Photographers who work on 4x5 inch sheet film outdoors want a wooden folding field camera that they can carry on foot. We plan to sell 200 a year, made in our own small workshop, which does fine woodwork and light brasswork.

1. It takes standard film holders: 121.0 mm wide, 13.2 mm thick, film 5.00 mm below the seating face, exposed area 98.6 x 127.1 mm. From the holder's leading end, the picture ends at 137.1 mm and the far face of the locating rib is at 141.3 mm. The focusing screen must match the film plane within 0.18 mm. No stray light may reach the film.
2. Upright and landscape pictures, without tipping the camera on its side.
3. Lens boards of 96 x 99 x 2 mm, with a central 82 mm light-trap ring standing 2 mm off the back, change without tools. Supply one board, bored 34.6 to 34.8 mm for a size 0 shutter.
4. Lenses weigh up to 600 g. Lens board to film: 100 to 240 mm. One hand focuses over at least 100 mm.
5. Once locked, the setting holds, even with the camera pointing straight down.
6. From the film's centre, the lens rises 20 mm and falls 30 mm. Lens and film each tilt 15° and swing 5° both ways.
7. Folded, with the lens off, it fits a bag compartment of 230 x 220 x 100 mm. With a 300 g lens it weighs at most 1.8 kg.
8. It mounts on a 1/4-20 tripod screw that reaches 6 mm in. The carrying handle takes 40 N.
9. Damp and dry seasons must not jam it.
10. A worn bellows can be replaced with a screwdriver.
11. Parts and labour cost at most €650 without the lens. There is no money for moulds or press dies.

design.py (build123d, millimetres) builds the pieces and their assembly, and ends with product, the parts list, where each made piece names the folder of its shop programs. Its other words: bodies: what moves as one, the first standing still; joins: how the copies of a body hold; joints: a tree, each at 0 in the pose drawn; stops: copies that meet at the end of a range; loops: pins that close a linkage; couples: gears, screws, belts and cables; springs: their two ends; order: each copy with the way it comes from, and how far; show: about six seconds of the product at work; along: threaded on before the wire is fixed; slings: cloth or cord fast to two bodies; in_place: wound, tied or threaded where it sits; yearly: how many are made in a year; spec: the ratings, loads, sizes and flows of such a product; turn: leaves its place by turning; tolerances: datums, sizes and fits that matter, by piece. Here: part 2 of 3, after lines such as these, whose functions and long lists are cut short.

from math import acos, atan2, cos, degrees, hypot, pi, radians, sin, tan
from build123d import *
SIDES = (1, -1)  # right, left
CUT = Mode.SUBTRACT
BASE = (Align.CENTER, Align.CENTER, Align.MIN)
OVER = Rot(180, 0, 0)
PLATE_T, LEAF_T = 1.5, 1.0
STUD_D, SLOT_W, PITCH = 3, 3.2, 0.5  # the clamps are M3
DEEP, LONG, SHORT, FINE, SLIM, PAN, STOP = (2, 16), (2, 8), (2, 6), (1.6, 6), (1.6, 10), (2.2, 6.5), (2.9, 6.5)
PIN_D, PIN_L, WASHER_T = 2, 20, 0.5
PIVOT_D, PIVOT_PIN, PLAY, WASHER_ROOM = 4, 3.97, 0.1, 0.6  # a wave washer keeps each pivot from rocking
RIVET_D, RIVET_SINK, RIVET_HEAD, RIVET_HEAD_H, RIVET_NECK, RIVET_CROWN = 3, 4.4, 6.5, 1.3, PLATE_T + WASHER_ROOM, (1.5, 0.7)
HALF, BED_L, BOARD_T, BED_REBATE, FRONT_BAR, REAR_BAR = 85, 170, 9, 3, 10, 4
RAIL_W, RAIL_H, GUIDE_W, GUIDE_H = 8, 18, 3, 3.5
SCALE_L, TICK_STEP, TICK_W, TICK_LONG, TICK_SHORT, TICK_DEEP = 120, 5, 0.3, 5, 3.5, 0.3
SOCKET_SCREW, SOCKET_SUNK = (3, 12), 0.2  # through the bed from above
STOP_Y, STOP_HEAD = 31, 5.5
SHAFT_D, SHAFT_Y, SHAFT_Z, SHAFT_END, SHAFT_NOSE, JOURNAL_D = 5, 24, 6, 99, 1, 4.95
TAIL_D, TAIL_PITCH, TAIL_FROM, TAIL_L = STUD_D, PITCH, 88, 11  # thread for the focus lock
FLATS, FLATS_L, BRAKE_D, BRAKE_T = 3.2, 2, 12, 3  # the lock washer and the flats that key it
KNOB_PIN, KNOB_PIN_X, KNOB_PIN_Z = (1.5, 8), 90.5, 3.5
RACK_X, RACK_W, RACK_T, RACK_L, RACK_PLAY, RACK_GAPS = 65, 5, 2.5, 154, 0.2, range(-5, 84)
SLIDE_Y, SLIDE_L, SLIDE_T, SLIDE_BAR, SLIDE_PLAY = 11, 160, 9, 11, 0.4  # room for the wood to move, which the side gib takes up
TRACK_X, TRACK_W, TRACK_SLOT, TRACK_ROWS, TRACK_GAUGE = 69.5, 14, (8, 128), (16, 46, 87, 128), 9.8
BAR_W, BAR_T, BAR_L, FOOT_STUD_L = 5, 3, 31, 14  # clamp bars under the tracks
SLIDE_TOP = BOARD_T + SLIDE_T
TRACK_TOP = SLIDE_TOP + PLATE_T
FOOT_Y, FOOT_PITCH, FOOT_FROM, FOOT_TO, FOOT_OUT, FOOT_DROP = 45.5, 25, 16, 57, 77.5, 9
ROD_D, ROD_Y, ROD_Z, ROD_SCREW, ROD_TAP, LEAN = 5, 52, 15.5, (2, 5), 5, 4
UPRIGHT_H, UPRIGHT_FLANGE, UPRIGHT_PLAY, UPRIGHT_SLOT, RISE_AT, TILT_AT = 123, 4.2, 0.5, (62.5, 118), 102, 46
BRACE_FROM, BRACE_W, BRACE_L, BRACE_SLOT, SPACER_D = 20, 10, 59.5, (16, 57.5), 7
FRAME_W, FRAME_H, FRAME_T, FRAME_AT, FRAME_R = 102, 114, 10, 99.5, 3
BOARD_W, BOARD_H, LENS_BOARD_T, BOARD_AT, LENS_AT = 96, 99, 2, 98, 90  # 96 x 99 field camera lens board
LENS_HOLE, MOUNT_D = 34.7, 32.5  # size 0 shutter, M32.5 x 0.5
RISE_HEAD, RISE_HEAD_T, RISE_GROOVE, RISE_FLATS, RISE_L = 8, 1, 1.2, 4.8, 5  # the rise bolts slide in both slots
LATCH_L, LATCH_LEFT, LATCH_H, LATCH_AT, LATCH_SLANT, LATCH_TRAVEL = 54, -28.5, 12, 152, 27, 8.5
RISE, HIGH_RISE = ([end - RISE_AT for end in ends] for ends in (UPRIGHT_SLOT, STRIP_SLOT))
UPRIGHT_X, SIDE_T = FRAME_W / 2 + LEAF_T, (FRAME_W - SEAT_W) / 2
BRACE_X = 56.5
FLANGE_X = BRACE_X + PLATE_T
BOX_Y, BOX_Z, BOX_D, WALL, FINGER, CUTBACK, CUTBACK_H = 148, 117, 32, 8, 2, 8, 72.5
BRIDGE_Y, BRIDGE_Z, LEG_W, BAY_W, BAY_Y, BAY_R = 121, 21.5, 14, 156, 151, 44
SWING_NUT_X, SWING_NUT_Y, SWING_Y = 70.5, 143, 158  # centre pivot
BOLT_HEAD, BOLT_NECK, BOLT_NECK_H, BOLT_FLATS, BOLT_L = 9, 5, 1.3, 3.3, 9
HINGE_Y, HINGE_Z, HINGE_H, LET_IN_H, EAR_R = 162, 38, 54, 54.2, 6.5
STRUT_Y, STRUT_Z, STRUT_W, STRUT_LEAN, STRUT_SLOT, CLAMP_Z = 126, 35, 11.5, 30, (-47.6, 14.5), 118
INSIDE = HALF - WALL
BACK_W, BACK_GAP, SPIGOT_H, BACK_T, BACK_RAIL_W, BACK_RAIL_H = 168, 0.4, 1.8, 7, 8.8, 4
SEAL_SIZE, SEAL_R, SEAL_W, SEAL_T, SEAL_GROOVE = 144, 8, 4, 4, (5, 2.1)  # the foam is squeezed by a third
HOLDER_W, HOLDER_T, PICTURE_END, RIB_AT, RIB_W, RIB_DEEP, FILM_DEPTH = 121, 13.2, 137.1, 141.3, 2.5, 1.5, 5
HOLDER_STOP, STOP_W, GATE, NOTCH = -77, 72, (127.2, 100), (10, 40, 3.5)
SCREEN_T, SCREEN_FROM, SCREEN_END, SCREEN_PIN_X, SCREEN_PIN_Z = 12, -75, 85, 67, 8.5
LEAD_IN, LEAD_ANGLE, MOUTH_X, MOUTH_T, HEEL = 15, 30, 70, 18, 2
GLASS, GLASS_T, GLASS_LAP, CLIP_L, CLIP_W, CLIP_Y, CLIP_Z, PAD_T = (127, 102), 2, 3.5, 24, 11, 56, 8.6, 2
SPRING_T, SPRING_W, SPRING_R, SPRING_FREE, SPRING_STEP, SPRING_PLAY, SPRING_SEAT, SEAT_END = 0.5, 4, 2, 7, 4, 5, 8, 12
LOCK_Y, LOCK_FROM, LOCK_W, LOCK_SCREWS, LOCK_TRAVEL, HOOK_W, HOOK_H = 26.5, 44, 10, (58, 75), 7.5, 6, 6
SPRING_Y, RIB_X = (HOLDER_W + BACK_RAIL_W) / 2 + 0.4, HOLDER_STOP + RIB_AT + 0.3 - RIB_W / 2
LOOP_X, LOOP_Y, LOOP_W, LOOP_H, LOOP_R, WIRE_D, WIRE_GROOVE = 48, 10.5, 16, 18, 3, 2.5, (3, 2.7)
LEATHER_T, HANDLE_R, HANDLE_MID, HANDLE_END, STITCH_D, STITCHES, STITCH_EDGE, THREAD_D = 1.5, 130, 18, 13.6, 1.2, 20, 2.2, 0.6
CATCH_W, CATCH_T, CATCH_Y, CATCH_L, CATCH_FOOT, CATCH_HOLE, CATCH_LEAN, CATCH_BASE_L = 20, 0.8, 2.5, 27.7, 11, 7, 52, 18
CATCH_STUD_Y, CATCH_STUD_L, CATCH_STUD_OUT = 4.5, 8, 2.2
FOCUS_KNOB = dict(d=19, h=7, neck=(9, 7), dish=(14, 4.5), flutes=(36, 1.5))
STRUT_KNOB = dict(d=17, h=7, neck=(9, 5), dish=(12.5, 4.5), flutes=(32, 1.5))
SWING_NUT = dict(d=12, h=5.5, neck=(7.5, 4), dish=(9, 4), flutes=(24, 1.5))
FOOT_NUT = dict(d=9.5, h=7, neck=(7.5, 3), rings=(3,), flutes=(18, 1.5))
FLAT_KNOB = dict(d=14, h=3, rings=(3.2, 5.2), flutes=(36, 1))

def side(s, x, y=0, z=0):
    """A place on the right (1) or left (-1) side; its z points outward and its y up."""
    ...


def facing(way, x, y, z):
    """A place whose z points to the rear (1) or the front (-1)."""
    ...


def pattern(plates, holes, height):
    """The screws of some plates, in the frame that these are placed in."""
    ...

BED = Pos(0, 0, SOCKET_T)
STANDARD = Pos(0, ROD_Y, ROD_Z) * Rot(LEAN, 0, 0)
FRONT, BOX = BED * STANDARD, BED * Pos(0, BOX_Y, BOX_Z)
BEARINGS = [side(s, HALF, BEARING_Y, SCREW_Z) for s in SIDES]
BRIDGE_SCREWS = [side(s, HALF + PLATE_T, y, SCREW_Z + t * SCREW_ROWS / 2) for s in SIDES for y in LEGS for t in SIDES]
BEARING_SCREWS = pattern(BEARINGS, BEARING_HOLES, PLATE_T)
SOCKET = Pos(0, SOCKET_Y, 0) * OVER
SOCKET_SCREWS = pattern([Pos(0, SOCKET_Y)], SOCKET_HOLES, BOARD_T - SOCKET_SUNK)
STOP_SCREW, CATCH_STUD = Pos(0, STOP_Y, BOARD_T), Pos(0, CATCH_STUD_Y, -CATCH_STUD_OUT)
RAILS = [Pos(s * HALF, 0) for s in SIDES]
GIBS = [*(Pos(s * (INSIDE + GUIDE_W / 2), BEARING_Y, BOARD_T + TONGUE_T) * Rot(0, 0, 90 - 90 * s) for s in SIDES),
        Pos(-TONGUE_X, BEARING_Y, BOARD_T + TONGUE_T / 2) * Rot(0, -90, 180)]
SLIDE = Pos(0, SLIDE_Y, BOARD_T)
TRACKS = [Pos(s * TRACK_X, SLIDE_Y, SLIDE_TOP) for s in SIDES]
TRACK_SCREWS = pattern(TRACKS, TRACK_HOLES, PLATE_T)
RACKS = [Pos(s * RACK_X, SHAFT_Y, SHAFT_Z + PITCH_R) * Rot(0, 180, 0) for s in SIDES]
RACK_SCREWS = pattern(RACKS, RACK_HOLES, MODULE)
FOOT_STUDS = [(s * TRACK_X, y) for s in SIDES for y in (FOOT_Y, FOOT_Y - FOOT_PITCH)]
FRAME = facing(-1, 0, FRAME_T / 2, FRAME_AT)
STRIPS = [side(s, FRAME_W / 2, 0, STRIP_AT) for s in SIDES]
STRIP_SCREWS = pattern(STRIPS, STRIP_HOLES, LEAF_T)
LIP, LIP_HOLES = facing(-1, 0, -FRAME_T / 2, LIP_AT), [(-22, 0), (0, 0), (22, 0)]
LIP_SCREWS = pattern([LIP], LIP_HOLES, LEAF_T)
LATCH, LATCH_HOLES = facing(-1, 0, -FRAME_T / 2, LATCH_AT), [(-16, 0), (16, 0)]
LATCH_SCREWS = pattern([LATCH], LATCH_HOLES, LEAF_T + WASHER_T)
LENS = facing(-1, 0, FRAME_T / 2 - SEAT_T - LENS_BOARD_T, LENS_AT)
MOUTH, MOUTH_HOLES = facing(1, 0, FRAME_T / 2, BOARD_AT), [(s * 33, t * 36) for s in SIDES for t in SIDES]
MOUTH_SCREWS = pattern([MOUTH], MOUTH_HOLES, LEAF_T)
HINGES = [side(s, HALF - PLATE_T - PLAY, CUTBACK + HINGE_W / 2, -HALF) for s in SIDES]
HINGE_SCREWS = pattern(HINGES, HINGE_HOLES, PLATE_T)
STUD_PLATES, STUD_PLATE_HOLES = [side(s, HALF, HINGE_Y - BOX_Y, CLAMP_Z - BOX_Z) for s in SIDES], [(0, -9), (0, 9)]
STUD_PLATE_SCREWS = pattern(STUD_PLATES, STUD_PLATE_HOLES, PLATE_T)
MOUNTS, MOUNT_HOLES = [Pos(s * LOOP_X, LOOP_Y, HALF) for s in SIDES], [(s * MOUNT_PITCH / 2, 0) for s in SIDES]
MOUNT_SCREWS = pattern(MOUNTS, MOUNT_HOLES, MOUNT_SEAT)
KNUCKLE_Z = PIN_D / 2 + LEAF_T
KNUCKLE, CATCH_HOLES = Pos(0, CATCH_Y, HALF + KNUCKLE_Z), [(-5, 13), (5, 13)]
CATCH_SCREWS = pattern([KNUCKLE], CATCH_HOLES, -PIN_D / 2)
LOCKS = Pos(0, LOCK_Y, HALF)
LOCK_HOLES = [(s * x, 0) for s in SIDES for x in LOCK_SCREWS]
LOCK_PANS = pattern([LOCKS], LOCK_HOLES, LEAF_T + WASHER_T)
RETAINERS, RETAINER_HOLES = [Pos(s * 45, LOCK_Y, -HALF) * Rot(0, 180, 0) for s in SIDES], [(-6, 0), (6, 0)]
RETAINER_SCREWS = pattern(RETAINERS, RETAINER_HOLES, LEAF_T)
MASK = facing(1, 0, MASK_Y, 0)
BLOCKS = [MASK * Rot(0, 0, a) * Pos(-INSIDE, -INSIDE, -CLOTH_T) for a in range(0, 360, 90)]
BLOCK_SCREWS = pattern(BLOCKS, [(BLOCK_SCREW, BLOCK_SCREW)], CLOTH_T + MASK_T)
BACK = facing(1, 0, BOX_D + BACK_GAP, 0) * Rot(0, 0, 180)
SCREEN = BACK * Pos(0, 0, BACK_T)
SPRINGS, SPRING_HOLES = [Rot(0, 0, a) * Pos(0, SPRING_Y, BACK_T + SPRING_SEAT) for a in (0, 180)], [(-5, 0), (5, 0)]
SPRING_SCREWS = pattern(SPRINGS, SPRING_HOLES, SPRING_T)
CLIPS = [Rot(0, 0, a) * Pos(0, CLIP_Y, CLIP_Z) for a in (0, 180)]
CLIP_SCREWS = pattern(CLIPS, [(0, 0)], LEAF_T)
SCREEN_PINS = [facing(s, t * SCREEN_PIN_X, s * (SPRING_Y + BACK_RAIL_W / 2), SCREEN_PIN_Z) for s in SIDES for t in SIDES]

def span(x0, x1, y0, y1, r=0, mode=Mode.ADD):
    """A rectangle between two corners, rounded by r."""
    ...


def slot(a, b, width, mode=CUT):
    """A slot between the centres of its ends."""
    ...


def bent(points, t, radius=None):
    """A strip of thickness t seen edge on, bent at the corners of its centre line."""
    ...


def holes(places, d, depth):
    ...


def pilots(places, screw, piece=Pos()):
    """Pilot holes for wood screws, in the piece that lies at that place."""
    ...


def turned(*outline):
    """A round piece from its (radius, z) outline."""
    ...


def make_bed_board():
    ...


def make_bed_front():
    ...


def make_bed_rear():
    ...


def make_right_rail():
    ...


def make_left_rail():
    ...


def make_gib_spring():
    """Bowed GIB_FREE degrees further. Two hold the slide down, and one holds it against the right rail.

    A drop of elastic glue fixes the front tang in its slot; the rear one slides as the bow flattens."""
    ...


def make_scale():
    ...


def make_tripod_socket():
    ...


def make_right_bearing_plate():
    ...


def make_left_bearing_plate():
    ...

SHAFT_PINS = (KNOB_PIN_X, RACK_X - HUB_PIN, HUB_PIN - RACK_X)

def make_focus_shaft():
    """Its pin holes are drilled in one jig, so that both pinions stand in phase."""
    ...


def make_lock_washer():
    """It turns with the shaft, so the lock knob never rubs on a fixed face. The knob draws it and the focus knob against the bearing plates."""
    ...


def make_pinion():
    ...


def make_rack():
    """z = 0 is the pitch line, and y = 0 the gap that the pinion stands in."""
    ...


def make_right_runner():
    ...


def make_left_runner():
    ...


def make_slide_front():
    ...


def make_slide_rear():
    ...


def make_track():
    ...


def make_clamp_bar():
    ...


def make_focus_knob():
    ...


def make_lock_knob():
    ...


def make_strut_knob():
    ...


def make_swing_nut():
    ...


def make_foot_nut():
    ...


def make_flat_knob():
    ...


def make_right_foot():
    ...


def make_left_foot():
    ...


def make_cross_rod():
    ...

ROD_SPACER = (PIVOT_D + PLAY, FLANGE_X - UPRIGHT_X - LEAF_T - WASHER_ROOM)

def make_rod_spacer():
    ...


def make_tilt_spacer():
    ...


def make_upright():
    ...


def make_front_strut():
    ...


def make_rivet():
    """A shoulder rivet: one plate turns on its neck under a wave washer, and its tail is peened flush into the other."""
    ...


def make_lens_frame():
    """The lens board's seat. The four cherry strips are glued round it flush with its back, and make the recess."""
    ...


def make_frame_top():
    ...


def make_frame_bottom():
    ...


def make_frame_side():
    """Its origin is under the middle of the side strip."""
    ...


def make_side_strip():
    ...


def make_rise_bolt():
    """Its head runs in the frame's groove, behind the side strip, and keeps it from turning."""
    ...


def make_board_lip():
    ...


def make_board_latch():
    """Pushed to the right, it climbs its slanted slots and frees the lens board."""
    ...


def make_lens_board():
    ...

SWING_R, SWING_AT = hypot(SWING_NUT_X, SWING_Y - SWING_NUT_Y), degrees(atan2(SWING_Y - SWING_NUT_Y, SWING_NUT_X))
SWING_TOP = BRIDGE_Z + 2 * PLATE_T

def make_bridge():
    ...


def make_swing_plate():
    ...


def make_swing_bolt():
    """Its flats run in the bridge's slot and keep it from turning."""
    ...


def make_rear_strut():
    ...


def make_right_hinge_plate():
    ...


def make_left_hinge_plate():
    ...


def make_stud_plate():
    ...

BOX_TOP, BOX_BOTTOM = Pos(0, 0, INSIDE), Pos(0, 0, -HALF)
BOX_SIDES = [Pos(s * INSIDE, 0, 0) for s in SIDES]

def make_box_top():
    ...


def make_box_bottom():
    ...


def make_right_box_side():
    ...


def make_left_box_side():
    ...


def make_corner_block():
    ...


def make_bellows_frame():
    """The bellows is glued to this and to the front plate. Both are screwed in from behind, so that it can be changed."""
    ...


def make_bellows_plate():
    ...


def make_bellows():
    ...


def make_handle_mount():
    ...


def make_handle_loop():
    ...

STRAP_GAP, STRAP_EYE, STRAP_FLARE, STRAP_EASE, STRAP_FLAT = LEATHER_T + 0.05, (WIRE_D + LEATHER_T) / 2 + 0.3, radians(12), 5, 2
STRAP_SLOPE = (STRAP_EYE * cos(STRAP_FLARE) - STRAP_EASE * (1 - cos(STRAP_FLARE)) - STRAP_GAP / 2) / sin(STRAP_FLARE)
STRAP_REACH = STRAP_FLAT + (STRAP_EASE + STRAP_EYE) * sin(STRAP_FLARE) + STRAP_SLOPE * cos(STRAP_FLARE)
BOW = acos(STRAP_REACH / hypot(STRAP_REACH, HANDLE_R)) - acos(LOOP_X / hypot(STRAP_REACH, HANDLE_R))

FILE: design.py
BOW_Y, WAIST = STRAP_REACH * sin(BOW) - HANDLE_R * cos(BOW), LOOP_X - STRAP_REACH


def stitch(k, s):
    """The place of a stitch hole in the upper (1) or lower (-1) row, between the two layers."""
    u = (2 * k + 1) / STITCHES - 1
    return Pos(0, BOW_Y) * Rot(0, 0, degrees(BOW) * u) * facing(1, 0, HANDLE_R, s * ((HANDLE_MID - (HANDLE_MID - HANDLE_END) * u * u) / 2 - STITCH_EDGE))

def make_handle():
    """A strap that goes round both loops and is stitched back to back; origin between the loops."""
    flare = [STRAP_FLAT, (STRAP_EASE, -STRAP_FLARE), STRAP_SLOPE]
    steps = [(HANDLE_R - STRAP_GAP / 2, -BOW), *flare, (STRAP_EYE, pi + 2 * STRAP_FLARE), *flare[::-1], (HANDLE_R + STRAP_GAP / 2, BOW - 0.002)]
    with BuildPart() as p:
        with BuildSketch():
            with BuildLine():
                at, way = Vector(0, BOW_Y + HANDLE_R - STRAP_GAP / 2), Vector(1, 0)
                for step in steps:
                    run = JernArc(at, way, step[0], degrees(step[1])) if isinstance(step, tuple) else Line(at, at + way * step)
                    at, way = run @ 1, run % 1
            trace(line_width=LEATHER_T)
            mirror(about=Plane.YZ)
        extrude(amount=HANDLE_MID, both=True)
        with BuildSketch(Plane.XZ):
            with BuildLine():
                for s in SIDES:
                    ThreePointArc((-WAIST, s * HANDLE_END / 2), (0, s * HANDLE_MID / 2), (WAIST, s * HANDLE_END / 2))
                    Line((s * WAIST, -HANDLE_END / 2), (s * WAIST, HANDLE_END / 2))
            make_face()
            Rectangle(3 * LOOP_X, HANDLE_END)
        extrude(amount=HANDLE_R, both=True, mode=Mode.INTERSECT)
        holes([stitch(k, s) for k in range(STITCHES) for s in SIDES], STITCH_D, 2 * LEATHER_T)
    return p.part


def make_stitching():
    # a row of running stitches in thread of square section
    out, row = (STRAP_GAP + LEATHER_T + THREAD_D) / 2, [stitch(k, 1) for k in range(STITCHES)]
    path = [(place * Pos(0, 0, s * (-1) ** k * out)).position for k, place in enumerate(row) for s in SIDES]
    top = HANDLE_MID / 2 - STITCH_EDGE
    r = row[0].position.X ** 2 / (2 * (top - row[0].position.Z))
    with BuildPart() as p:
        with BuildSketch():
            add(bent([(v.X, v.Y) for v in path], THREAD_D, 0.1))
        extrude(amount=HANDLE_MID)
        with BuildSketch(Plane.XZ):
            with Locations((0, top - r)):
                Circle(r + THREAD_D / 2)
                Circle(r - THREAD_D / 2, mode=CUT)
        extrude(amount=HANDLE_R, both=True, mode=Mode.INTERSECT)
    return p.part


def hinge_leaf(outline, t, bore, gaps):
    """A leaf along +y whose knuckles curl up round the origin."""
    r = (bore + t) / 2
    with BuildPart() as p:
        with BuildSketch(Plane.YZ):
            with BuildLine():
                CenterArc((0, 0), r, 0, 270)
                line = [(0, -r)] + [(y, z - r) for y, z in outline]
                FilletPolyline(*line, radius=1.5 * t) if len(line) > 2 else Line(*line)
            trace(line_width=t)
        extrude(amount=CATCH_W / 2, both=True)
        with Locations(*[(k * CATCH_W / 5, 0) for k in gaps]):
            Box(CATCH_W / 5 + 0.2, 5, 5, mode=CUT)
    return p.part


def make_catch_base():
    with BuildPart() as p:
        add(hinge_leaf([(CATCH_BASE_L, 0)], LEAF_T, PIN_D, (-2, 0, 2)))
        fillet(p.edges().filter_by(Axis.Z).group_by(Axis.Y)[-1], 2)
        holes(CATCH_HOLES, PAN[0] + 0.2, KNUCKLE_Z)
    return p.part


def make_catch():
    """The turned-out tip rides over the stud under the bed and draws the box down; the folded bellows lifts the hole onto the stud."""
    with BuildPart() as p:
        add(hinge_leaf([(CATCH_L, 0), (CATCH_L, -CATCH_FOOT), (CATCH_L + 2.2, -CATCH_FOOT - 2.6)], CATCH_T, PIN_D - 0.02, (-1, 1)))
        fillet(p.edges().filter_by(lambda edge: abs(edge.length - CATCH_T) < 0.01).group_by(Axis.Y)[-1], 2.5)
        holes([facing(1, 0, CATCH_L, -CATCH_HOLE - (PIN_D + CATCH_T) / 2)], PIN_D + 1.2, CATCH_T)
    return p.part


# ---- Spring back

def seal_ring(width):
    RectangleRounded(SEAL_SIZE + width, SEAL_SIZE + width, SEAL_R + width / 2)
    RectangleRounded(SEAL_SIZE - width, SEAL_SIZE - width, SEAL_R - width / 2, mode=CUT)


def make_back_seal():
    """It shuts out light at the bellows frame, and presses the back against its four hooks."""
    with BuildPart() as p:
        with BuildSketch():
            seal_ring(SEAL_W)
        extrude(amount=-SEAL_T)
    return p.part


def make_back_panel():
    """Square, so that it refits a quarter turn round. The holder comes in from +x, and its rib drops behind the groove's far wall."""
    half, gate = BACK_W / 2, HOLDER_STOP + PICTURE_END
    with BuildPart() as p:
        Box(BACK_W, BACK_W, BACK_T, align=BASE)
        Box(2 * INSIDE - 0.6, 2 * INSIDE - 0.6, SPIGOT_H, rotation=(180, 0, 0), align=BASE)
        with BuildSketch(Plane.XY.offset(-SPIGOT_H)):
            seal_ring(SEAL_GROOVE[0])
        extrude(amount=SEAL_GROOVE[1], mode=CUT)
        with BuildSketch(Plane.XY.offset(BACK_T)):
            for s in SIDES:
                with Locations((0, s * SPRING_Y)):
                    span(-half, half, -BACK_RAIL_W / 2, BACK_RAIL_W / 2)
            span(HOLDER_STOP - 5, HOLDER_STOP, -STOP_W / 2, STOP_W / 2)
        extrude(amount=BACK_RAIL_H)
        with Locations(*[(0, s * SPRING_Y, BACK_T) for s in SIDES]):  # spring seats
            Box(2 * SEAT_END, BACK_RAIL_W, SPRING_SEAT, align=BASE)
        with BuildSketch(Plane.XY.offset(BACK_T - RIB_DEEP)):
            slot((RIB_X, -HOLDER_W / 2), (RIB_X, HOLDER_W / 2), RIB_W, Mode.ADD)
        extrude(amount=BACK_T, mode=CUT)
        with BuildSketch(Plane((half, 0, BACK_T))):  # a fingertip gets under the holder's end
            RectangleRounded(2 * NOTCH[0], NOTCH[1], 6)
        extrude(amount=-NOTCH[2], mode=CUT)
        with BuildSketch():
            span(gate - GATE[0], gate, -GATE[1] / 2, GATE[1] / 2, 1.6)
        extrude(amount=BACK_T, both=True, mode=CUT)
        pilots(SPRING_SCREWS, PAN)
    return p.part


RAMP_X = SCREEN_END - LEAD_IN / tan(radians(LEAD_ANGLE))

def make_glass_frame():
    """The ramp opens higher than a holder is thick; the bevelled heel lets the frame tip beside the holder stop."""
    with BuildPart() as p:
        with BuildSketch(Plane.XZ):
            Polygon((SCREEN_FROM, HEEL), (SCREEN_FROM + HEEL, 0), (RAMP_X, 0), (SCREEN_END, LEAD_IN), (SCREEN_END, MOUTH_T),
                    (MOUTH_X, MOUTH_T), (MOUTH_X, SCREEN_T), (SCREEN_FROM, SCREEN_T), align=None)
        extrude(amount=HOLDER_W / 2 - PLAY, both=True)
        with BuildSketch():
            RectangleRounded(*(size - 2 * GLASS_LAP for size in GLASS), 3)
        extrude(amount=SCREEN_T, mode=CUT)
        with BuildSketch(Plane.XY.offset(FILM_DEPTH)):
            RectangleRounded(*(size + 1 for size in GLASS), 3)
        extrude(amount=SCREEN_T, mode=CUT)
        with Locations((0, 0, CLIP_Z)):
            Box(CLIP_L + 0.6, HOLDER_W, SCREEN_T, align=BASE, mode=CUT)
        pilots(CLIP_SCREWS, PAN)
        holes(SCREEN_PINS, PIN_D - 0.05, PIN_L)
    return p.part


def make_ground_glass():
    with BuildPart() as p:
        Box(*GLASS, GLASS_T, align=BASE)
        chamfer(p.edges().filter_by(Axis.Z), 12)
    return p.part


def make_glass_clip():
    with BuildPart() as p:
        with BuildSketch():
            span(-CLIP_L / 2, CLIP_L / 2, 3.5 - CLIP_W, 3.5, 2)
            Circle(PAN[0] / 2 + 0.1, mode=CUT)
        extrude(amount=LEAF_T)
    return p.part


def make_clip_pad():
    with BuildPart() as p:
        with BuildSketch():
            span(2 - CLIP_L / 2, CLIP_L / 2 - 2, 3.5 - CLIP_W, 6.5 - CLIP_W, 0.5)
        extrude(amount=-PAD_T)
    return p.part

SPRING_RISE = SCREEN_PIN_Z + PIN_D / 2 - SPRING_SEAT


def make_leaf_spring():
    """Formed SPRING_FREE degrees further down. The steps inside the pins centre the glass frame; the hooks leave it room to tip."""
    low, high, edge, r = SPRING_T / 2, SPRING_T / 2 + SPRING_RISE, BACK_RAIL_W / 2, SPRING_R + SPRING_T / 2
    step, tip = SCREEN_PIN_X - r * tan(radians(30)), SCREEN_PIN_X + PIN_D / 2 + SPRING_PLAY + low
    arm = [(SEAT_END + 1, low), (step - SPRING_STEP * tan(radians(30)), high - SPRING_STEP), (step, high), (tip, high), (tip, high - 4.5)]
    plan = [(SEAT_END - 2, edge), (SCREEN_PIN_X - 8, SPRING_W - edge), (HALF, SPRING_W - edge), (HALF, -edge)]
    with BuildPart() as p:
        with BuildSketch(Plane.XZ):
            add(bent([(-x, z) for x, z in arm[::-1]] + arm, SPRING_T, SPRING_R))
        extrude(amount=edge, both=True)
        with BuildSketch():  # the arms taper
            Polygon(*[(-x, y) for x, y in plan[::-1]], *plan, align=None)
        extrude(amount=SPRING_SEAT, both=True, mode=Mode.INTERSECT)
        holes(SPRING_HOLES, PAN[0] + 0.2, SPRING_T)
    return p.part


def hook(x, width):
    """A tab that reaches back from the box and turns down behind the back panel."""
    y, mid = BOX_D + BACK_GAP + BACK_T - LOCK_Y + LEAF_T / 2, LEAF_T / 2
    with BuildPart() as p:
        with BuildSketch(Plane.YZ.offset(x)):
            add(bent([(0, mid), (y, mid), (y, -HOOK_H)], LEAF_T))
        extrude(amount=width)
        fillet(p.edges().filter_by(Axis.Y).group_by(Axis.Z)[0], 1.5)
    return p.part


def make_right_back_lock():
    """Slid outward, its hook passes the corner of the back."""
    mid = LEAF_T / 2
    with BuildPart() as p:
        with BuildSketch(Plane.XZ):
            add(bent([(LOCK_FROM, mid), (HALF + 1.5, mid), (HALF + 1.5, 7)], LEAF_T))
        extrude(amount=LOCK_W / 2, both=True)
        fillet(p.edges().filter_by(Axis.X).group_by(Axis.Z)[-1], 4)
        fillet(p.edges().filter_by(Axis.Z).group_by(Axis.X)[0], 2)
        add(hook(BACK_W / 2 - HOOK_W, HOOK_W))
        with BuildSketch():
            for x in LOCK_SCREWS:
                slot((x - LOCK_TRAVEL + PLAY, 0), (x - PLAY, 0), PAN[0] + 0.2, Mode.ADD)
        extrude(amount=LEAF_T, mode=CUT)
    return p.part


def make_left_back_lock():
    return mirror(make_right_back_lock(), Plane.YZ)


def make_back_retainer():
    with BuildPart() as p:
        with BuildSketch():
            RectangleRounded(20, LOCK_W, 2)
        extrude(amount=LEAF_T)
        add(hook(-HOOK_W, 2 * HOOK_W))
        holes(RETAINER_HOLES, PAN[0] + 0.2, LEAF_T)
    return p.part


# ---- Bought: the lens in its shutter (z forward from the lens board), hood, release adapter

def radial(angle, r, z):
    """A place on the shutter's rim whose z points outward; 0 is to the right, 90 on top."""
    return Rot(0, 0, angle) * side(1, r, 0, z)


RELEASE, FLASH, COCKING = Pos(-18.5, 26.5, 10.5) * radial(58, 0, 0), radial(2, 29, 9), Rot(0, 0, 38)


def make_shutter():
    with BuildPart() as p:
        add(turned((13, -24), (15.5, -24), (15.5, -7), (MOUNT_D / 2, -7), (MOUNT_D / 2, -LENS_BOARD_T), (17.2, -LENS_BOARD_T),
                   (17.2, 0), (30.5, 0), (30.5, 2), (29, 2), (29, 14), (27, 14), (27, 18.05), (28, 18.05), (28, 19), (20, 19.5),
                   (20, 22), (22, 22), (22, 28), (30, 36), (30, 46), (27, 46), (27, 40), (23, 40), (23, 39), (24, 39), (24, 36),
                   (23, 36), (12, 10), (0, 10), (0, 9), (13, 9)))
        add([FLASH * make_flash_socket(), COCKING * make_cocking_lever()], mode=CUT)
        for angle, width, height in ((88, 14, 16), (-30, 8, 8)):  # aperture levers
            with BuildSketch(Plane.XY.offset(1)):
                with PolarLocations(29, 1, angle):
                    Trapezoid(width + 6, height + 1, 78, rotation=-90, align=(Align.CENTER, Align.MIN))
            extrude(amount=2)
            with Locations(radial(angle, 28 + height, 6)):
                Box(width - 3, 9, 2, align=BASE)
        with Locations(RELEASE):
            Cylinder(2.5, 9, rotation=(180, 0, 0), align=BASE)
            Hole(1.5, 4)
    return p.part


def make_lens_glass():
    with BuildPart() as p:
        with BuildSketch(Plane.XZ):
            with BuildLine():
                TangentArc((0, 43), (23, 39), tangent=(1, 0))
                Polyline((23, 39), (24, 39), (24, 36), (0, 36), (0, 43))
            make_face()
        revolve(axis=Axis.Z)
    return p.part


def make_front_ring():
    return turned((30, 40), (33, 40), (33, 49.5), (30, 49.5))


def make_speed_ring():
    with BuildPart() as p:
        add(turned((27.05, 14.05), (30.5, 14.05), (30.5, 17), (29.5, 18), (27.05, 18)))
        with BuildSketch(Plane.XY.offset(14)):
            for start in (-10, 170):
                with PolarLocations(30.7, 36, start, 100):
                    Circle(0.5)
        extrude(amount=4, mode=CUT)
    return p.part


def make_flash_socket():
    return turned((0, -2), (2.8, -2), (2.8, -1), (1.9, -1), (1.9, 6), (1.2, 6), (1.2, 3), (0, 3))


def make_cocking_lever():
    with BuildPart() as p:
        with BuildSketch(Plane.XY.offset(11)):
            span(24, 36, -2, 2)
            span(24, 26, -5, 5)
        extrude(amount=1)
        with Locations((34.5, 0, 11)):
            add(turned((0, 0), (2.2, 0), (2.2, 6), (3.3, 6), (3.3, 11), (0, 11)))
        with BuildSketch(Plane.XY.offset(17)):
            with Locations((34.5, 0)), PolarLocations(3.4, 16):
                Circle(0.35)
        extrude(amount=5, mode=CUT)
    return p.part


def make_release_adapter():
    with BuildPart() as p:
        with BuildLine(Plane.XZ):
            path = FilletPolyline((0, 8), (0, 19), (19, 13.5), radius=7)
        with BuildSketch(Plane.XY.offset(8)):
            Circle(2)
        sweep()
        add(turned((0, -4), (1.5, -4), (1.5, 0), (3, 0), (3, 5), (2.4, 5), (2.4, 11), (0, 11)))
        with Locations(Plane(path @ 1, z_dir=path % 1)):
            add(turned((0, -1), (2.4, -1), (3.2, 1), (3.2, 13), (1.5, 13), (1.5, 7), (0, 7)))
            with Locations((0, 0, 2)), PolarLocations(3.2, 16):
                Box(0.6, 0.4, 9, align=BASE, mode=CUT)
    return p.part


def make_retaining_ring():
    return turned((MOUNT_D / 2, 0), (19.5, 0), (19.5, 4), (MOUNT_D / 2, 4))


def make_hood():
    """A folded-back rubber hood."""
    with BuildPart() as p:
        add(turned((32.3, 40), (35, 35), (43, 35), (44, 36), (44, 49), (43, 50), (41, 50), (41, 38), (38, 38), (38, 45),
                   (36.5, 45), (36.5, 46.5), (35, 46.5), (35, 48), (32.3, 48)))
        with BuildSketch(Plane.XY.offset(36)):
            with PolarLocations(44, 72):
                Rectangle(1.2, 0.7)
        extrude(amount=12, mode=CUT)
    return p.part


# ---- Bought: standard parts

def crossed(body, top, size):
    with BuildPart() as p:
        add(body)
        with Locations((0, 0, top)):
            for turn in (0, 90):
                Box(size, size / 4, size / 2, rotation=(0, 0, turn), mode=CUT)
    return p.part


def make_wood_screw(d, length):
    return crossed(turned((0, -length), (0.05 * d, -length), (d / 2, 1.2 * d - length), (d / 2, -d / 2), (d, 0), (0, 0)), 0, 1.1 * d)


def make_pan_screw(d, length):
    head, top = 0.95 * d, 0.83 * d
    return crossed(turned((0, -length), (0.1 * d, -length), (d / 2, 0.8 * d - length), (d / 2, 0), (head, 0), (head, 0.48 * d),
                          (0.63 * d, top), (0, top)), top, d)


def make_socket_screw(d, length):
    with BuildPart() as p:
        add(turned((0, -length), (d / 2, -length), (d / 2, -0.62 * d), (1.12 * d, 0), (0, 0)))
        with BuildSketch():
            RegularPolygon(d / 3, 6, major_radius=False)
        extrude(amount=-0.4 * d, mode=CUT)
    return p.part


def make_pin(d, length):
    return turned((0, 0), (d / 2, 0), (d / 2, length - 0.3), (d / 2 - 0.3, length), (0, length))


def make_spring_pin(d, length):
    # drawn as fitted, without its slot
    return turned((0.3 * d, 0), (d / 2, 0), (d / 2, length - 0.3), (0.4 * d, length), (0.3 * d, length))


def make_foot_stud():
    return mirror(make_pin(STUD_D, FOOT_STUD_L), Plane.XY)


def make_washer(bore, d, t):
    return turned((bore / 2, 0), (d / 2, 0), (d / 2, t), (bore / 2, t))


SHAFT = side(1, 0, SHAFT_Y, SHAFT_Z)
TILT_STUD = (STANDARD * Pos(0, 0, TILT_AT)).position
BRACE_Y = ROD_Y - BRACE_FROM
BRACE_ANGLE = atan2(TILT_STUD.Z - ROD_Z, TILT_STUD.Y - BRACE_Y)
STRUT_X = HALF + PLATE_T
LOOP_Z = HALF + WIRE_D / 2 + PLAY
CLAMPS = {  # each fluted nut: where it bears, with z along its stud
    "Lock knob": [BED * side(-1, STRUT_X + BRAKE_T, SHAFT_Y, SHAFT_Z)],
    "Foot nut": [BED * Pos(x, y, TRACK_TOP + PLATE_T) for x, y in FOOT_STUDS],
    "Flat knob": [FRONT * side(s, x, 0, z) for x, z in ((UPRIGHT_X + LEAF_T, RISE_AT), (FLANGE_X, TILT_AT)) for s in SIDES],
    "Swing nut": [BED * Pos(s * SWING_NUT_X, SWING_NUT_Y, SWING_TOP) for s in SIDES],
    "Strut knob": [BED * side(s, STRUT_X + PLATE_T, HINGE_Y, CLAMP_Z) for s in SIDES],
}
RIVETS = ([side(s, -FLANGE_X, BRACE_Y, ROD_Z) for s in SIDES[::-1]] + [side(s, HALF - PLAY, HINGE_Y, HINGE_Z) for s in SIDES]
          + [side(s, STRUT_X, STRUT_Y, STRUT_Z) for s in SIDES] + [Pos(0, SWING_Y, BRIDGE_Z + PLATE_T)])
PIVOT_WASHERS = [rivet * Pos(0, 0, RIVET_NECK - WASHER_T) for rivet in RIVETS] + [STANDARD * side(s, UPRIGHT_X + LEAF_T) for s in SIDES]
HANDLE = BOX * Pos(0, LOOP_Y + LOOP_W / 2, LOOP_Z + LOOP_H / 2)


def copies(frame, places, piece):
    return [frame * place * piece for place in places]


if __name__ == "__main__":
    long, short, fine, pan = make_wood_screw(*LONG), make_wood_screw(*SHORT), make_wood_screw(*FINE), make_pan_screw(*PAN)
    wave, pin = make_washer(2.7, 6, WASHER_T), make_spring_pin(PIN_D, PIN_L)
    assembly = Compound(children=[
        BED * make_bed_board(),  # Bed board-1
        BED * make_bed_front(),  # Bed front-1
        BED * make_bed_rear(),  # Bed rear-1
        BED * RAILS[0] * make_right_rail(),  # Right rail-1
        BED * RAILS[1] * make_left_rail(),  # Left rail-1
        *copies(BED, GIBS, make_gib_spring()),  # Gib spring
        *copies(BED, [Pos(s * (HALF - RAIL_W / 2), SCALE_L / 2, RAIL_H) * Rot(0, 0, 90 - 90 * s) for s in SIDES], make_scale()),  # Scale
        BED * SOCKET * make_tripod_socket(),  # Tripod socket-1
        *copies(BED, SOCKET_SCREWS, make_socket_screw(*SOCKET_SCREW)),  # Socket screw
        BED * STOP_SCREW * make_pan_screw(*STOP),  # Stop screw-1
        BED * CATCH_STUD * make_spring_pin(PIN_D, CATCH_STUD_L),  # Catch stud-1
        BED * BEARINGS[0] * make_right_bearing_plate(),  # Right bearing plate-1
        BED * BEARINGS[1] * make_left_bearing_plate(),  # Left bearing plate-1
        *copies(BED, BEARING_SCREWS, long),  # Bearing screw
        BED * SHAFT * make_focus_shaft(),  # Focus shaft-1
        *copies(BED * SHAFT, [Pos(0, 0, s * RACK_X) * Rot(0, 90 - 90 * s, 90) for s in SIDES], make_pinion()),  # Pinion
        BED * side(1, STRUT_X, SHAFT_Y, SHAFT_Z) * make_washer(5.3, 10, WASHER_T),  # Drag washer-1
        BED * SHAFT * Pos(0, 0, KNOB_PIN_X - KNOB_PIN_Z) * make_focus_knob(),  # Focus knob-1
        *copies(BED, [Pos(x, SHAFT_Y, SHAFT_Z - KNOB_PIN[1] / 2) for x in SHAFT_PINS], make_spring_pin(*KNOB_PIN)),  # Shaft pin
        BED * side(-1, STRUT_X, SHAFT_Y, SHAFT_Z) * make_lock_washer(),  # Lock washer-1
        CLAMPS["Lock knob"][0] * make_lock_knob(),  # Lock knob-1
        BED * SLIDE * make_right_runner(),  # Right runner-1
        BED * SLIDE * make_left_runner(),  # Left runner-1
        BED * SLIDE * make_slide_front(),  # Slide front-1
        BED * SLIDE * make_slide_rear(),  # Slide rear-1
        *copies(BED, RACKS, make_rack()),  # Rack
        *copies(BED, RACK_SCREWS, fine),  # Rack screw
        *copies(BED, TRACKS, make_track()),  # Track
        *copies(BED, TRACK_SCREWS, fine),  # Track screw
        *copies(BED, [Pos(s * TRACK_X, FOOT_Y - FOOT_PITCH / 2, SLIDE_TOP - BAR_T) for s in SIDES], make_clamp_bar()),  # Clamp bar
        *copies(BED, [Pos(x, y, SLIDE_TOP - BAR_T + FOOT_STUD_L) for x, y in FOOT_STUDS], make_foot_stud()),  # Foot stud
        BED * Pos(TRACK_X, FOOT_Y, TRACK_TOP) * make_right_foot(),  # Right foot-1
        BED * Pos(-TRACK_X, FOOT_Y, TRACK_TOP) * make_left_foot(),  # Left foot-1
        *copies(Pos(), CLAMPS["Foot nut"], make_foot_nut()),  # Foot nut
        FRONT * side(1, 0) * make_cross_rod(),  # Cross rod-1
        *copies(FRONT, [side(s, FLANGE_X + PLATE_T) for s in SIDES], make_socket_screw(*ROD_SCREW)),  # Rod screw, thread lock
        *copies(FRONT, [side(s, FLANGE_X - ROD_SPACER[1]) for s in SIDES], make_rod_spacer()),  # Rod spacer
        *copies(FRONT, [side(s, UPRIGHT_X) for s in SIDES], make_upright()),  # Upright
        *copies(FRONT, [side(s, UPRIGHT_X, 0, TILT_AT) for s in SIDES], make_pin(STUD_D, 10)),  # Tilt stud
        *copies(FRONT, [side(s, UPRIGHT_X + LEAF_T, 0, TILT_AT) for s in SIDES], make_tilt_spacer()),  # Tilt spacer
        *copies(BED, [side(1, x, BRACE_Y, ROD_Z) * Rot(0, 0, degrees(BRACE_ANGLE)) for x in (BRACE_X, -FLANGE_X)], make_front_strut()),  # Front strut
        *copies(Pos(), CLAMPS["Flat knob"], make_flat_knob()),  # Flat knob
        FRONT * FRAME * make_lens_frame(),  # Lens frame-1
        FRONT * FRAME * make_frame_top(),  # Frame top-1
        FRONT * FRAME * make_frame_bottom(),  # Frame bottom-1
        *copies(FRONT, STRIPS, make_frame_side()),  # Frame side
        *copies(FRONT, STRIPS, make_side_strip()),  # Side strip
        *copies(FRONT, STRIP_SCREWS, make_wood_screw(*SLIM)),  # Strip screw

        *copies(FRONT, [side(s, FRAME_W / 2, 0, RISE_AT) for s in SIDES], make_rise_bolt()),  # Rise bolt
        FRONT * LIP * make_board_lip(),  # Board lip-1
        *copies(FRONT, LIP_SCREWS, fine),  # Lip screw
        FRONT * LATCH * make_board_latch(),  # Board latch-1
        *copies(FRONT, pattern([LATCH], LATCH_HOLES, LEAF_T), wave),  # Latch washer
        *copies(FRONT, LATCH_SCREWS, pan),  # Latch screw
        FRONT * LENS * make_lens_board(),  # Lens board-1
        FRONT * LENS * make_shutter(),  # Shutter-1
        FRONT * LENS * make_lens_glass(),  # Lens glass-1
        FRONT * LENS * make_front_ring(),  # Front ring-1
        FRONT * LENS * make_speed_ring(),  # Speed ring-1
        FRONT * LENS * FLASH * make_flash_socket(),  # Flash socket-1
        FRONT * LENS * COCKING * make_cocking_lever(),  # Cocking lever-1
        FRONT * LENS * RELEASE * make_release_adapter(),  # Release adapter-1
        FRONT * LENS * Pos(0, 0, -LENS_BOARD_T) * OVER * make_retaining_ring(),  # Retaining ring-1
        FRONT * LENS * make_hood(),  # Hood-1
        FRONT * make_bellows(),  # Bellows-1
        FRONT * MOUTH * make_bellows_plate(),  # Bellows plate-1
        *copies(FRONT, MOUTH_SCREWS, pan),  # Bellows plate screw
        BED * make_bridge(),  # Bridge-1
        *copies(BED, BRIDGE_SCREWS, long),  # Bridge screw

        BED * make_swing_plate(),  # Swing plate-1
        *copies(BED, [Pos(s * SWING_NUT_X, SWING_NUT_Y, BRIDGE_Z) * Rot(0, 0, -s * SWING_AT) for s in SIDES], make_swing_bolt()),  # Swing bolt
        *copies(Pos(), CLAMPS["Swing nut"], make_swing_nut()),  # Swing nut
        *copies(BED, [side(1, x, STRUT_Y, STRUT_Z) for x in (STRUT_X, -STRUT_X - PLATE_T)], make_rear_strut()),  # Rear strut
        *copies(Pos(), CLAMPS["Strut knob"], make_strut_knob()),  # Strut knob
        *copies(BED, RIVETS, make_rivet()),  # Rivet
        *copies(BED, PIVOT_WASHERS, make_washer(4.3, 9, WASHER_T)),  # Pivot washer
        BOX * BOX_TOP * make_box_top(),  # Box top-1
        BOX * BOX_BOTTOM * make_box_bottom(),  # Box bottom-1
        BOX * BOX_SIDES[0] * make_right_box_side(),  # Right box side-1
        BOX * BOX_SIDES[1] * make_left_box_side(),  # Left box side-1
        *copies(BOX, BLOCKS, make_corner_block()),  # Corner block
        BOX * MASK * make_bellows_frame(),  # Bellows frame-1
        *copies(BOX, BLOCK_SCREWS, make_wood_screw(*DEEP)),  # Bellows frame screw
        BOX * HINGES[0] * make_right_hinge_plate(),  # Right hinge plate-1
        BOX * HINGES[1] * make_left_hinge_plate(),  # Left hinge plate-1
        *copies(BOX, HINGE_SCREWS, short),  # Hinge screw
        *copies(BOX, STUD_PLATES, make_stud_plate()),  # Stud plate
        *copies(BOX, STUD_PLATE_SCREWS, short),  # Stud plate screw
        *copies(BOX, STUD_PLATES, make_pin(STUD_D, 12)),  # Strut stud
        *copies(BOX, MOUNTS, make_handle_mount()),  # Handle mount
        *copies(BOX, MOUNT_SCREWS, long),  # Mount screw
        *copies(BOX, [Pos(s * LOOP_X, LOOP_Y, LOOP_Z) for s in SIDES], make_handle_loop()),  # Handle loop
        HANDLE * make_handle(),  # Handle-1
        *copies(HANDLE, [Rot(0, a, 0) for a in (0, 180)], make_stitching()),  # Stitching
        BOX * KNUCKLE * make_catch_base(),  # Catch base-1
        *copies(BOX, CATCH_SCREWS, pan),  # Catch screw
        BOX * KNUCKLE * side(1, -PIN_L / 2) * pin,  # Catch pin-1
        BOX * KNUCKLE * Rot(CATCH_LEAN, 0, 0) * Rot(0, 180, 0) * make_catch(),  # Catch-1
        BOX * LOCKS * make_right_back_lock(),  # Right back lock-1
        BOX * LOCKS * make_left_back_lock(),  # Left back lock-1
        *copies(BOX, pattern([LOCKS], LOCK_HOLES, LEAF_T), wave),  # Back lock washer
        *copies(BOX, LOCK_PANS, pan),  # Back lock screw
        *copies(BOX, RETAINERS, make_back_retainer()),  # Back retainer
        *copies(BOX, RETAINER_SCREWS, pan),  # Retainer screw
        BOX * BACK * make_back_panel(),  # Back panel-1
        BOX * BACK * Pos(0, 0, SEAL_GROOVE[1] - SPIGOT_H) * make_back_seal(),  # Back seal-1
        *copies(BOX * BACK, SPRINGS, make_leaf_spring()),  # Leaf spring
        *copies(BOX * BACK, SPRING_SCREWS, pan),  # Spring screw
        BOX * SCREEN * make_glass_frame(),  # Glass frame-1
        *copies(BOX * SCREEN, [place * OVER for place in SCREEN_PINS], pin),  # Frame pin
        BOX * SCREEN * Pos(0, 0, FILM_DEPTH) * make_ground_glass(),  # Ground glass-1
        *copies(BOX * SCREEN, CLIPS, make_glass_clip()),  # Glass clip
        *copies(BOX * SCREEN, CLIPS, make_clip_pad()),  # Clip pad
        *copies(BOX * SCREEN, CLIP_SCREWS, pan),  # Clip screw
    ])


def every(name, count):
    return [f"{name}-{k + 1}" for k in range(count)]


def made(material, finish, *names):
    return {name: {"folder": name.lower().replace(" ", "_"), "material": material, "finish": finish} for name in names}


def bought(what, *names, **more):
    return {name: {"bought": what, **more} for name in names}


def thread(male, d, pitch, z0, z1):
    return {"male": male, "d": d, "pitch": pitch, "from": [0, 0, z0], "to": [0, 0, z1]}


def at(place):
    return [round(v, 3) for v in place.position]


def way(place):
    return [round(v, 6) for v in place.z_axis.direction]


def joint(name, kind, on, place, limits, **more):
    return {"name": name, "type": kind, "on": on, "moves": name, "at": at(place), "axis": way(place),
            **({"range": limits} if limits else {}), **more}


def put(names, place, travel=30):
    """One step: the copies come in against the z of that place."""
    return {"put": [names] if isinstance(names, str) else names, "from": way(place), "travel": travel}


def paired(name, count, frame=BED, travel=30):
    """Copies that come in from the right, then as many from the left."""
    names = every(name, 2 * count)
    return [put(names[:count], frame * side(1, 0), travel), put(names[count:], frame * side(-1, 0), travel)]


def riveted(k, place):
    return [put(f"{name}-{k}", place, 10) for name in ("Pivot washer", "Rivet")]


def group(name, first, *steps):
    return {"group": name, "steps": [{"put": [first]}, *steps]}


UP, DOWN, RIGHT, LEFT, AHEAD, BEHIND = Pos(), OVER, side(1, 0), side(-1, 0), facing(-1, 0, 0, 0), facing(1, 0, 0, 0)
WOOD = "rosewood"  # the colour of the stain under the varnish
LENS_UNIT = "150 mm f/5.6 lens in size 0 leaf shutter"  # its rings and levers are drawn fixed
pieces = {
    **made("plywood", WOOD, "Bed board", "Back panel", "Glass frame"),
    **made("plywood", "black paint", "Lens frame", "Bellows frame"),
    **made("cherry", WOOD, "Bed front", "Bed rear", "Right rail", "Left rail", "Right runner", "Left runner", "Slide front", "Slide rear",
           "Frame top", "Frame bottom", "Frame side", "Box top", "Box bottom", "Right box side", "Left box side"),
    **made("cherry", "black paint", "Corner block"),
    **made("brass C260", "brass", "Scale", "Right hinge plate", "Left hinge plate", "Clamp bar", "Lock washer"),
    **made("brass C260", "chrome", "Right bearing plate", "Left bearing plate", "Track", "Right foot", "Left foot", "Upright",
           "Front strut", "Side strip", "Board lip", "Board latch", "Bridge", "Swing plate", "Rear strut", "Stud plate", "Rivet",
           "Handle loop", "Catch base", "Catch", "Right back lock", "Left back lock", "Back retainer", "Glass clip"),
    **made("brass C360", "chrome", "Focus knob", "Lock knob", "Strut knob", "Swing nut", "Foot nut", "Flat knob", "Rod spacer",
           "Tilt spacer", "Handle mount"),
    **made("brass C360", "brass", "Tripod socket", "Pinion", "Rack"),
    **made("stainless steel 303", "stainless steel", "Focus shaft", "Cross rod", "Swing bolt", "Rise bolt"),
    **made("spring steel", "blackened steel", "Leaf spring", "Gib spring"),
    **made("aluminium 5052-H32", "black paint", "Bellows plate"),
    **made("aluminium 6061-T6", "black paint", "Lens board"),
    **made("fabric", "black fabric", "Bellows"),
    **made("leather", "#3a1c1c leather", "Handle"),
    **made("felt", "black felt", "Clip pad"),
    **made("foam", "black foam", "Back seal"),
    **bought("waxed polyester thread 0.6", "Stitching", material="fabric", finish="#5a4444 fabric"),
    **bought("ISO10642 M3x12", "Socket screw"),
    **bought("WOOD 2x16", "Bellows frame screw", finish="blackened steel"),
    **bought("WOOD 2x8", "Bearing screw", "Bridge screw", "Mount screw", finish="chrome"),
    **bought("WOOD 2x6", "Hinge screw", "Stud plate screw", finish="chrome"),
    **bought("WOOD 1.6x6", "Rack screw", "Track screw", "Lip screw", finish="chrome"),
    **bought("WOOD 1.6x10", "Strip screw", finish="chrome"),
    **bought("TAPPING 2.2x6.5", "Latch screw", "Catch screw", "Back lock screw", "Retainer screw", "Spring screw",
             "Clip screw", finish="chrome"),
    **bought("TAPPING 2.2x6.5", "Bellows plate screw", finish="blackened steel"),
    **bought("TAPPING 2.9x6.5", "Stop screw", finish="brass"),
    **bought("ISO10642 M2x5", "Rod screw, thread lock"),
    **bought("DIN137 M2.5", "Latch washer", "Back lock washer", finish="chrome"),  # wave washers, drawn flat
    **bought("DIN137 M4", "Pivot washer", finish="chrome"),
    **bought("DIN137 M5", "Drag washer", finish="chrome"),
    **bought("slotted spring pin ISO 8752 2 x 20", "Catch pin", "Frame pin", material="spring steel", finish="zinc steel"),
    **bought("slotted spring pin ISO 8752 2 x 8", "Catch stud", material="spring steel", finish="zinc steel"),
    **bought("slotted spring pin ISO 8752 1.5 x 8", "Shaft pin", material="spring steel", finish="zinc steel"),
    **bought("ROD M3x14", "Foot stud", material="brass", finish="brass"),
    **bought("STUD M3x10", "Tilt stud"),  # clinch studs, drawn without their flush heads
    **bought("STUD M3x12", "Strut stud"),
    **bought("ground glass 127 x 102 x 2", "Ground glass", material="glass", finish="clear", grams=63),
    **bought(LENS_UNIT, "Shutter", material="aluminium", finish="black paint", grams=170,
             threads=[thread(True, MOUNT_D, 0.5, -7, -LENS_BOARD_T), thread(True, 60, 0.75, 40, 46)]),
    **bought(LENS_UNIT, "Lens glass", material="glass", finish="clear", grams=40),
    **bought(LENS_UNIT, "Front ring", material="aluminium", finish="chrome", threads=[thread(False, 60, 0.75, 40, 46)]),
    **bought(LENS_UNIT, "Speed ring", "Flash socket", "Cocking lever", material="aluminium", finish="chrome"),
    **bought("shutter retaining ring M32.5 x 0.5", "Retaining ring", material="aluminium", finish="black paint", threads=[thread(False, MOUNT_D, 0.5, 0, 4)]),
    **bought("angled cable release adapter", "Release adapter", material="brass", finish="chrome", threads=[thread(True, 3, 0.5, -4, 0)]),
    **bought("push-on folding rubber lens hood 66 mm", "Hood", material="rubber", finish="black rubber"),
}
pieces["Shutter"]["threads"].append({"male": False, "d": 3, "pitch": 0.5, "from": at(RELEASE), "to": at(RELEASE * Pos(0, 0, -4))})
pieces["Rivet"]["set"] = pieces["Leaf spring"]["flexible"] = pieces["Gib spring"]["flexible"] = True
pieces["Back panel"]["inside"] = "black paint"  # light trap
NUT_THREADS = {  # diameter, pitch and length
    name: (*size, shape["h"] + shape.get("neck", (0, 0))[1] - shape.get("dish", (0, 0))[1]) for name, shape, *size in (
        ("Lock knob", FOCUS_KNOB, TAIL_D, TAIL_PITCH), ("Foot nut", FOOT_NUT, STUD_D, PITCH), ("Flat knob", FLAT_KNOB, STUD_D, PITCH),
        ("Swing nut", SWING_NUT, STUD_D, PITCH), ("Strut knob", STRUT_KNOB, STUD_D, PITCH))}
for name, (d, pitch, length) in NUT_THREADS.items():
    pieces[name]["threads"] = [thread(False, d, pitch, 0, length)]
pieces["Focus shaft"]["threads"] = [thread(True, TAIL_D, TAIL_PITCH, -TAIL_FROM - TAIL_L, -TAIL_FROM - 2 * TAIL_PITCH)]
pieces["Swing bolt"]["threads"] = [thread(True, STUD_D, PITCH, BOLT_NECK_H + 1, BOLT_L)]
pieces["Rise bolt"]["threads"] = [thread(True, STUD_D, PITCH, 1, RISE_L)]

NUTS = {  # each fluted nut: the body of its stud, and the turns that take it off
    "Lock knob-1": ("focus knob", 20), "Foot nut-1": ("carriage", 16), "Foot nut-2": ("carriage", 16), "Foot nut-3": ("left clamp", 16),
    "Foot nut-4": ("left clamp", 16), "Flat knob-1": ("rise", 6), "Flat knob-2": ("rise", 6), "Flat knob-3": ("front tilt", 8),
    "Flat knob-4": ("left upright", 8), "Swing nut-1": ("rear swing", 12), "Swing nut-2": ("rear swing", 12),
    "Strut knob-1": ("rear tilt", 18), "Strut knob-2": ("rear tilt", 18)}
LENS_PARTS = ["Shutter-1", "Lens glass-1", "Front ring-1", "Flash socket-1"]
BOX_BOARDS = ["Box top-1", "Box bottom-1", "Right box side-1", "Left box side-1"]
FOCUS = [SLIDE_Y + SLIDE_BAR - STOP_Y + STOP_HEAD / 2, SLIDE_Y + SLIDE_L - SLIDE_BAR - STOP_Y - STOP_HEAD / 2]
SLIDE_BARS, RUNNERS, FRAME_STRIPS = ["Slide front-1", "Slide rear-1"], ["Right runner-1", "Left runner-1"], ["Frame top-1", "Frame bottom-1", *every("Frame side", 2)]
TRAVEL = [round(SLIDE_Y + TRACK_SLOT[0] - PLAY - FOOT_Y + FOOT_PITCH, 1), round(SLIDE_Y + TRACK_SLOT[1] + PLAY - FOOT_Y, 1)]


def loosen(*nuts):
    return {nut.lower(): 180 if nut == "Lock knob-1" else 90 for nut in nuts}


FEET_FREE, RISE_FREE = loosen(*every("Foot nut", 4)), loosen(*every("Flat knob", 2))
SETTING = loosen("Lock knob-1", *every("Flat knob", 4), *every("Strut knob", 2))
# To fold the camera, the lens board is taken off and the slide is racked out to the bed's edge; the front standard slides back and falls
BOARD_FREE = {"board latch": LATCH_TRAVEL, "lens board.turn": 12}
FOLD_FRONT = {**BOARD_FREE, "lens board.slide": 200, **loosen("Lock knob-1"), "focus knob": 160, **FEET_FREE, "carriage": 91,
              **loosen(*every("Flat knob", 4)), "rise": RISE[0]}

product = {
    "name": "Folding wooden 4x5 field camera",
    "yearly": 200,
    "pieces": pieces,

    "bodies": {
        "bed": [],
        "focus knob": ["Focus shaft-1", *every("Pinion", 2), "Focus knob-1", *every("Shaft pin", 3), "Drag washer-1", "Lock washer-1"],
        "focus": [*RUNNERS, *SLIDE_BARS, *every("Rack", 2), *every("Rack screw", 4), *every("Track", 2), *every("Track screw", 16)],
        "carriage": ["Clamp bar-1", "Foot stud-1", "Foot stud-2"],
        "left clamp": ["Clamp bar-2", "Foot stud-3", "Foot stud-4"],
        "front swing": ["Right foot-1", "Left foot-1", "Cross rod-1", *every("Rod screw, thread lock", 2), *every("Rod spacer", 2), "Rivet-1", "Rivet-2",
                        "Pivot washer-1", "Pivot washer-2", "Pivot washer-8", "Pivot washer-9"],
        "front tilt": ["Upright-1", "Tilt stud-1", "Tilt spacer-1"],
        "left upright": ["Upright-2", "Tilt stud-2", "Tilt spacer-2"],
        "right front strut": ["Front strut-1"],
        "left front strut": ["Front strut-2"],
        "rise": every("Rise bolt", 2),
        "high rise": ["Lens frame-1", *FRAME_STRIPS, *every("Side strip", 2), *every("Strip screw", 6), "Board lip-1", *every("Lip screw", 3),
                      *every("Latch washer", 2), *every("Latch screw", 2), "Bellows plate-1", *every("Bellows plate screw", 4)],
        "lens board": ["Lens board-1", *LENS_PARTS, "Speed ring-1", "Cocking lever-1", "Release adapter-1", "Retaining ring-1", "Hood-1"],
        "board latch": ["Board latch-1"],
        "rear swing": ["Swing plate-1", *every("Swing bolt", 2), "Rivet-5", "Rivet-6", "Pivot washer-5", "Pivot washer-6"],
        "right rear strut": ["Rear strut-1"],
        "left rear strut": ["Rear strut-2"],
        # the handle's loops swing in their mounts, and the back comes off once its locks are open; both count as fixed
        "rear tilt": [*BOX_BOARDS, "Bellows frame-1", "Bellows-1", "Right hinge plate-1", "Left hinge plate-1", "Rivet-3", "Rivet-4",
                      "Pivot washer-3", "Pivot washer-4", *every("Corner block", 4), *every("Bellows frame screw", 4), *every("Stitching", 2),
                      *every("Hinge screw", 6), *every("Stud plate", 2), *every("Stud plate screw", 4), *every("Strut stud", 2),
                      *every("Handle mount", 2), *every("Mount screw", 4), *every("Handle loop", 2), "Handle-1", "Catch base-1",
                      *every("Catch screw", 2), "Catch pin-1", *every("Back lock washer", 4), *every("Back lock screw", 4),
                      *every("Back retainer", 2), *every("Retainer screw", 4), "Back panel-1", "Back seal-1", *every("Leaf spring", 2),
                      *every("Spring screw", 4)],
        "catch": ["Catch-1"],
        "right back lock": ["Right back lock-1"],
        "left back lock": ["Left back lock-1"],
        "glass frame": ["Glass frame-1", *every("Frame pin", 4), "Ground glass-1", *every("Glass clip", 2), *every("Clip pad", 2), *every("Clip screw", 2)],
        **{nut.lower(): [nut] for nut in NUTS},
    },
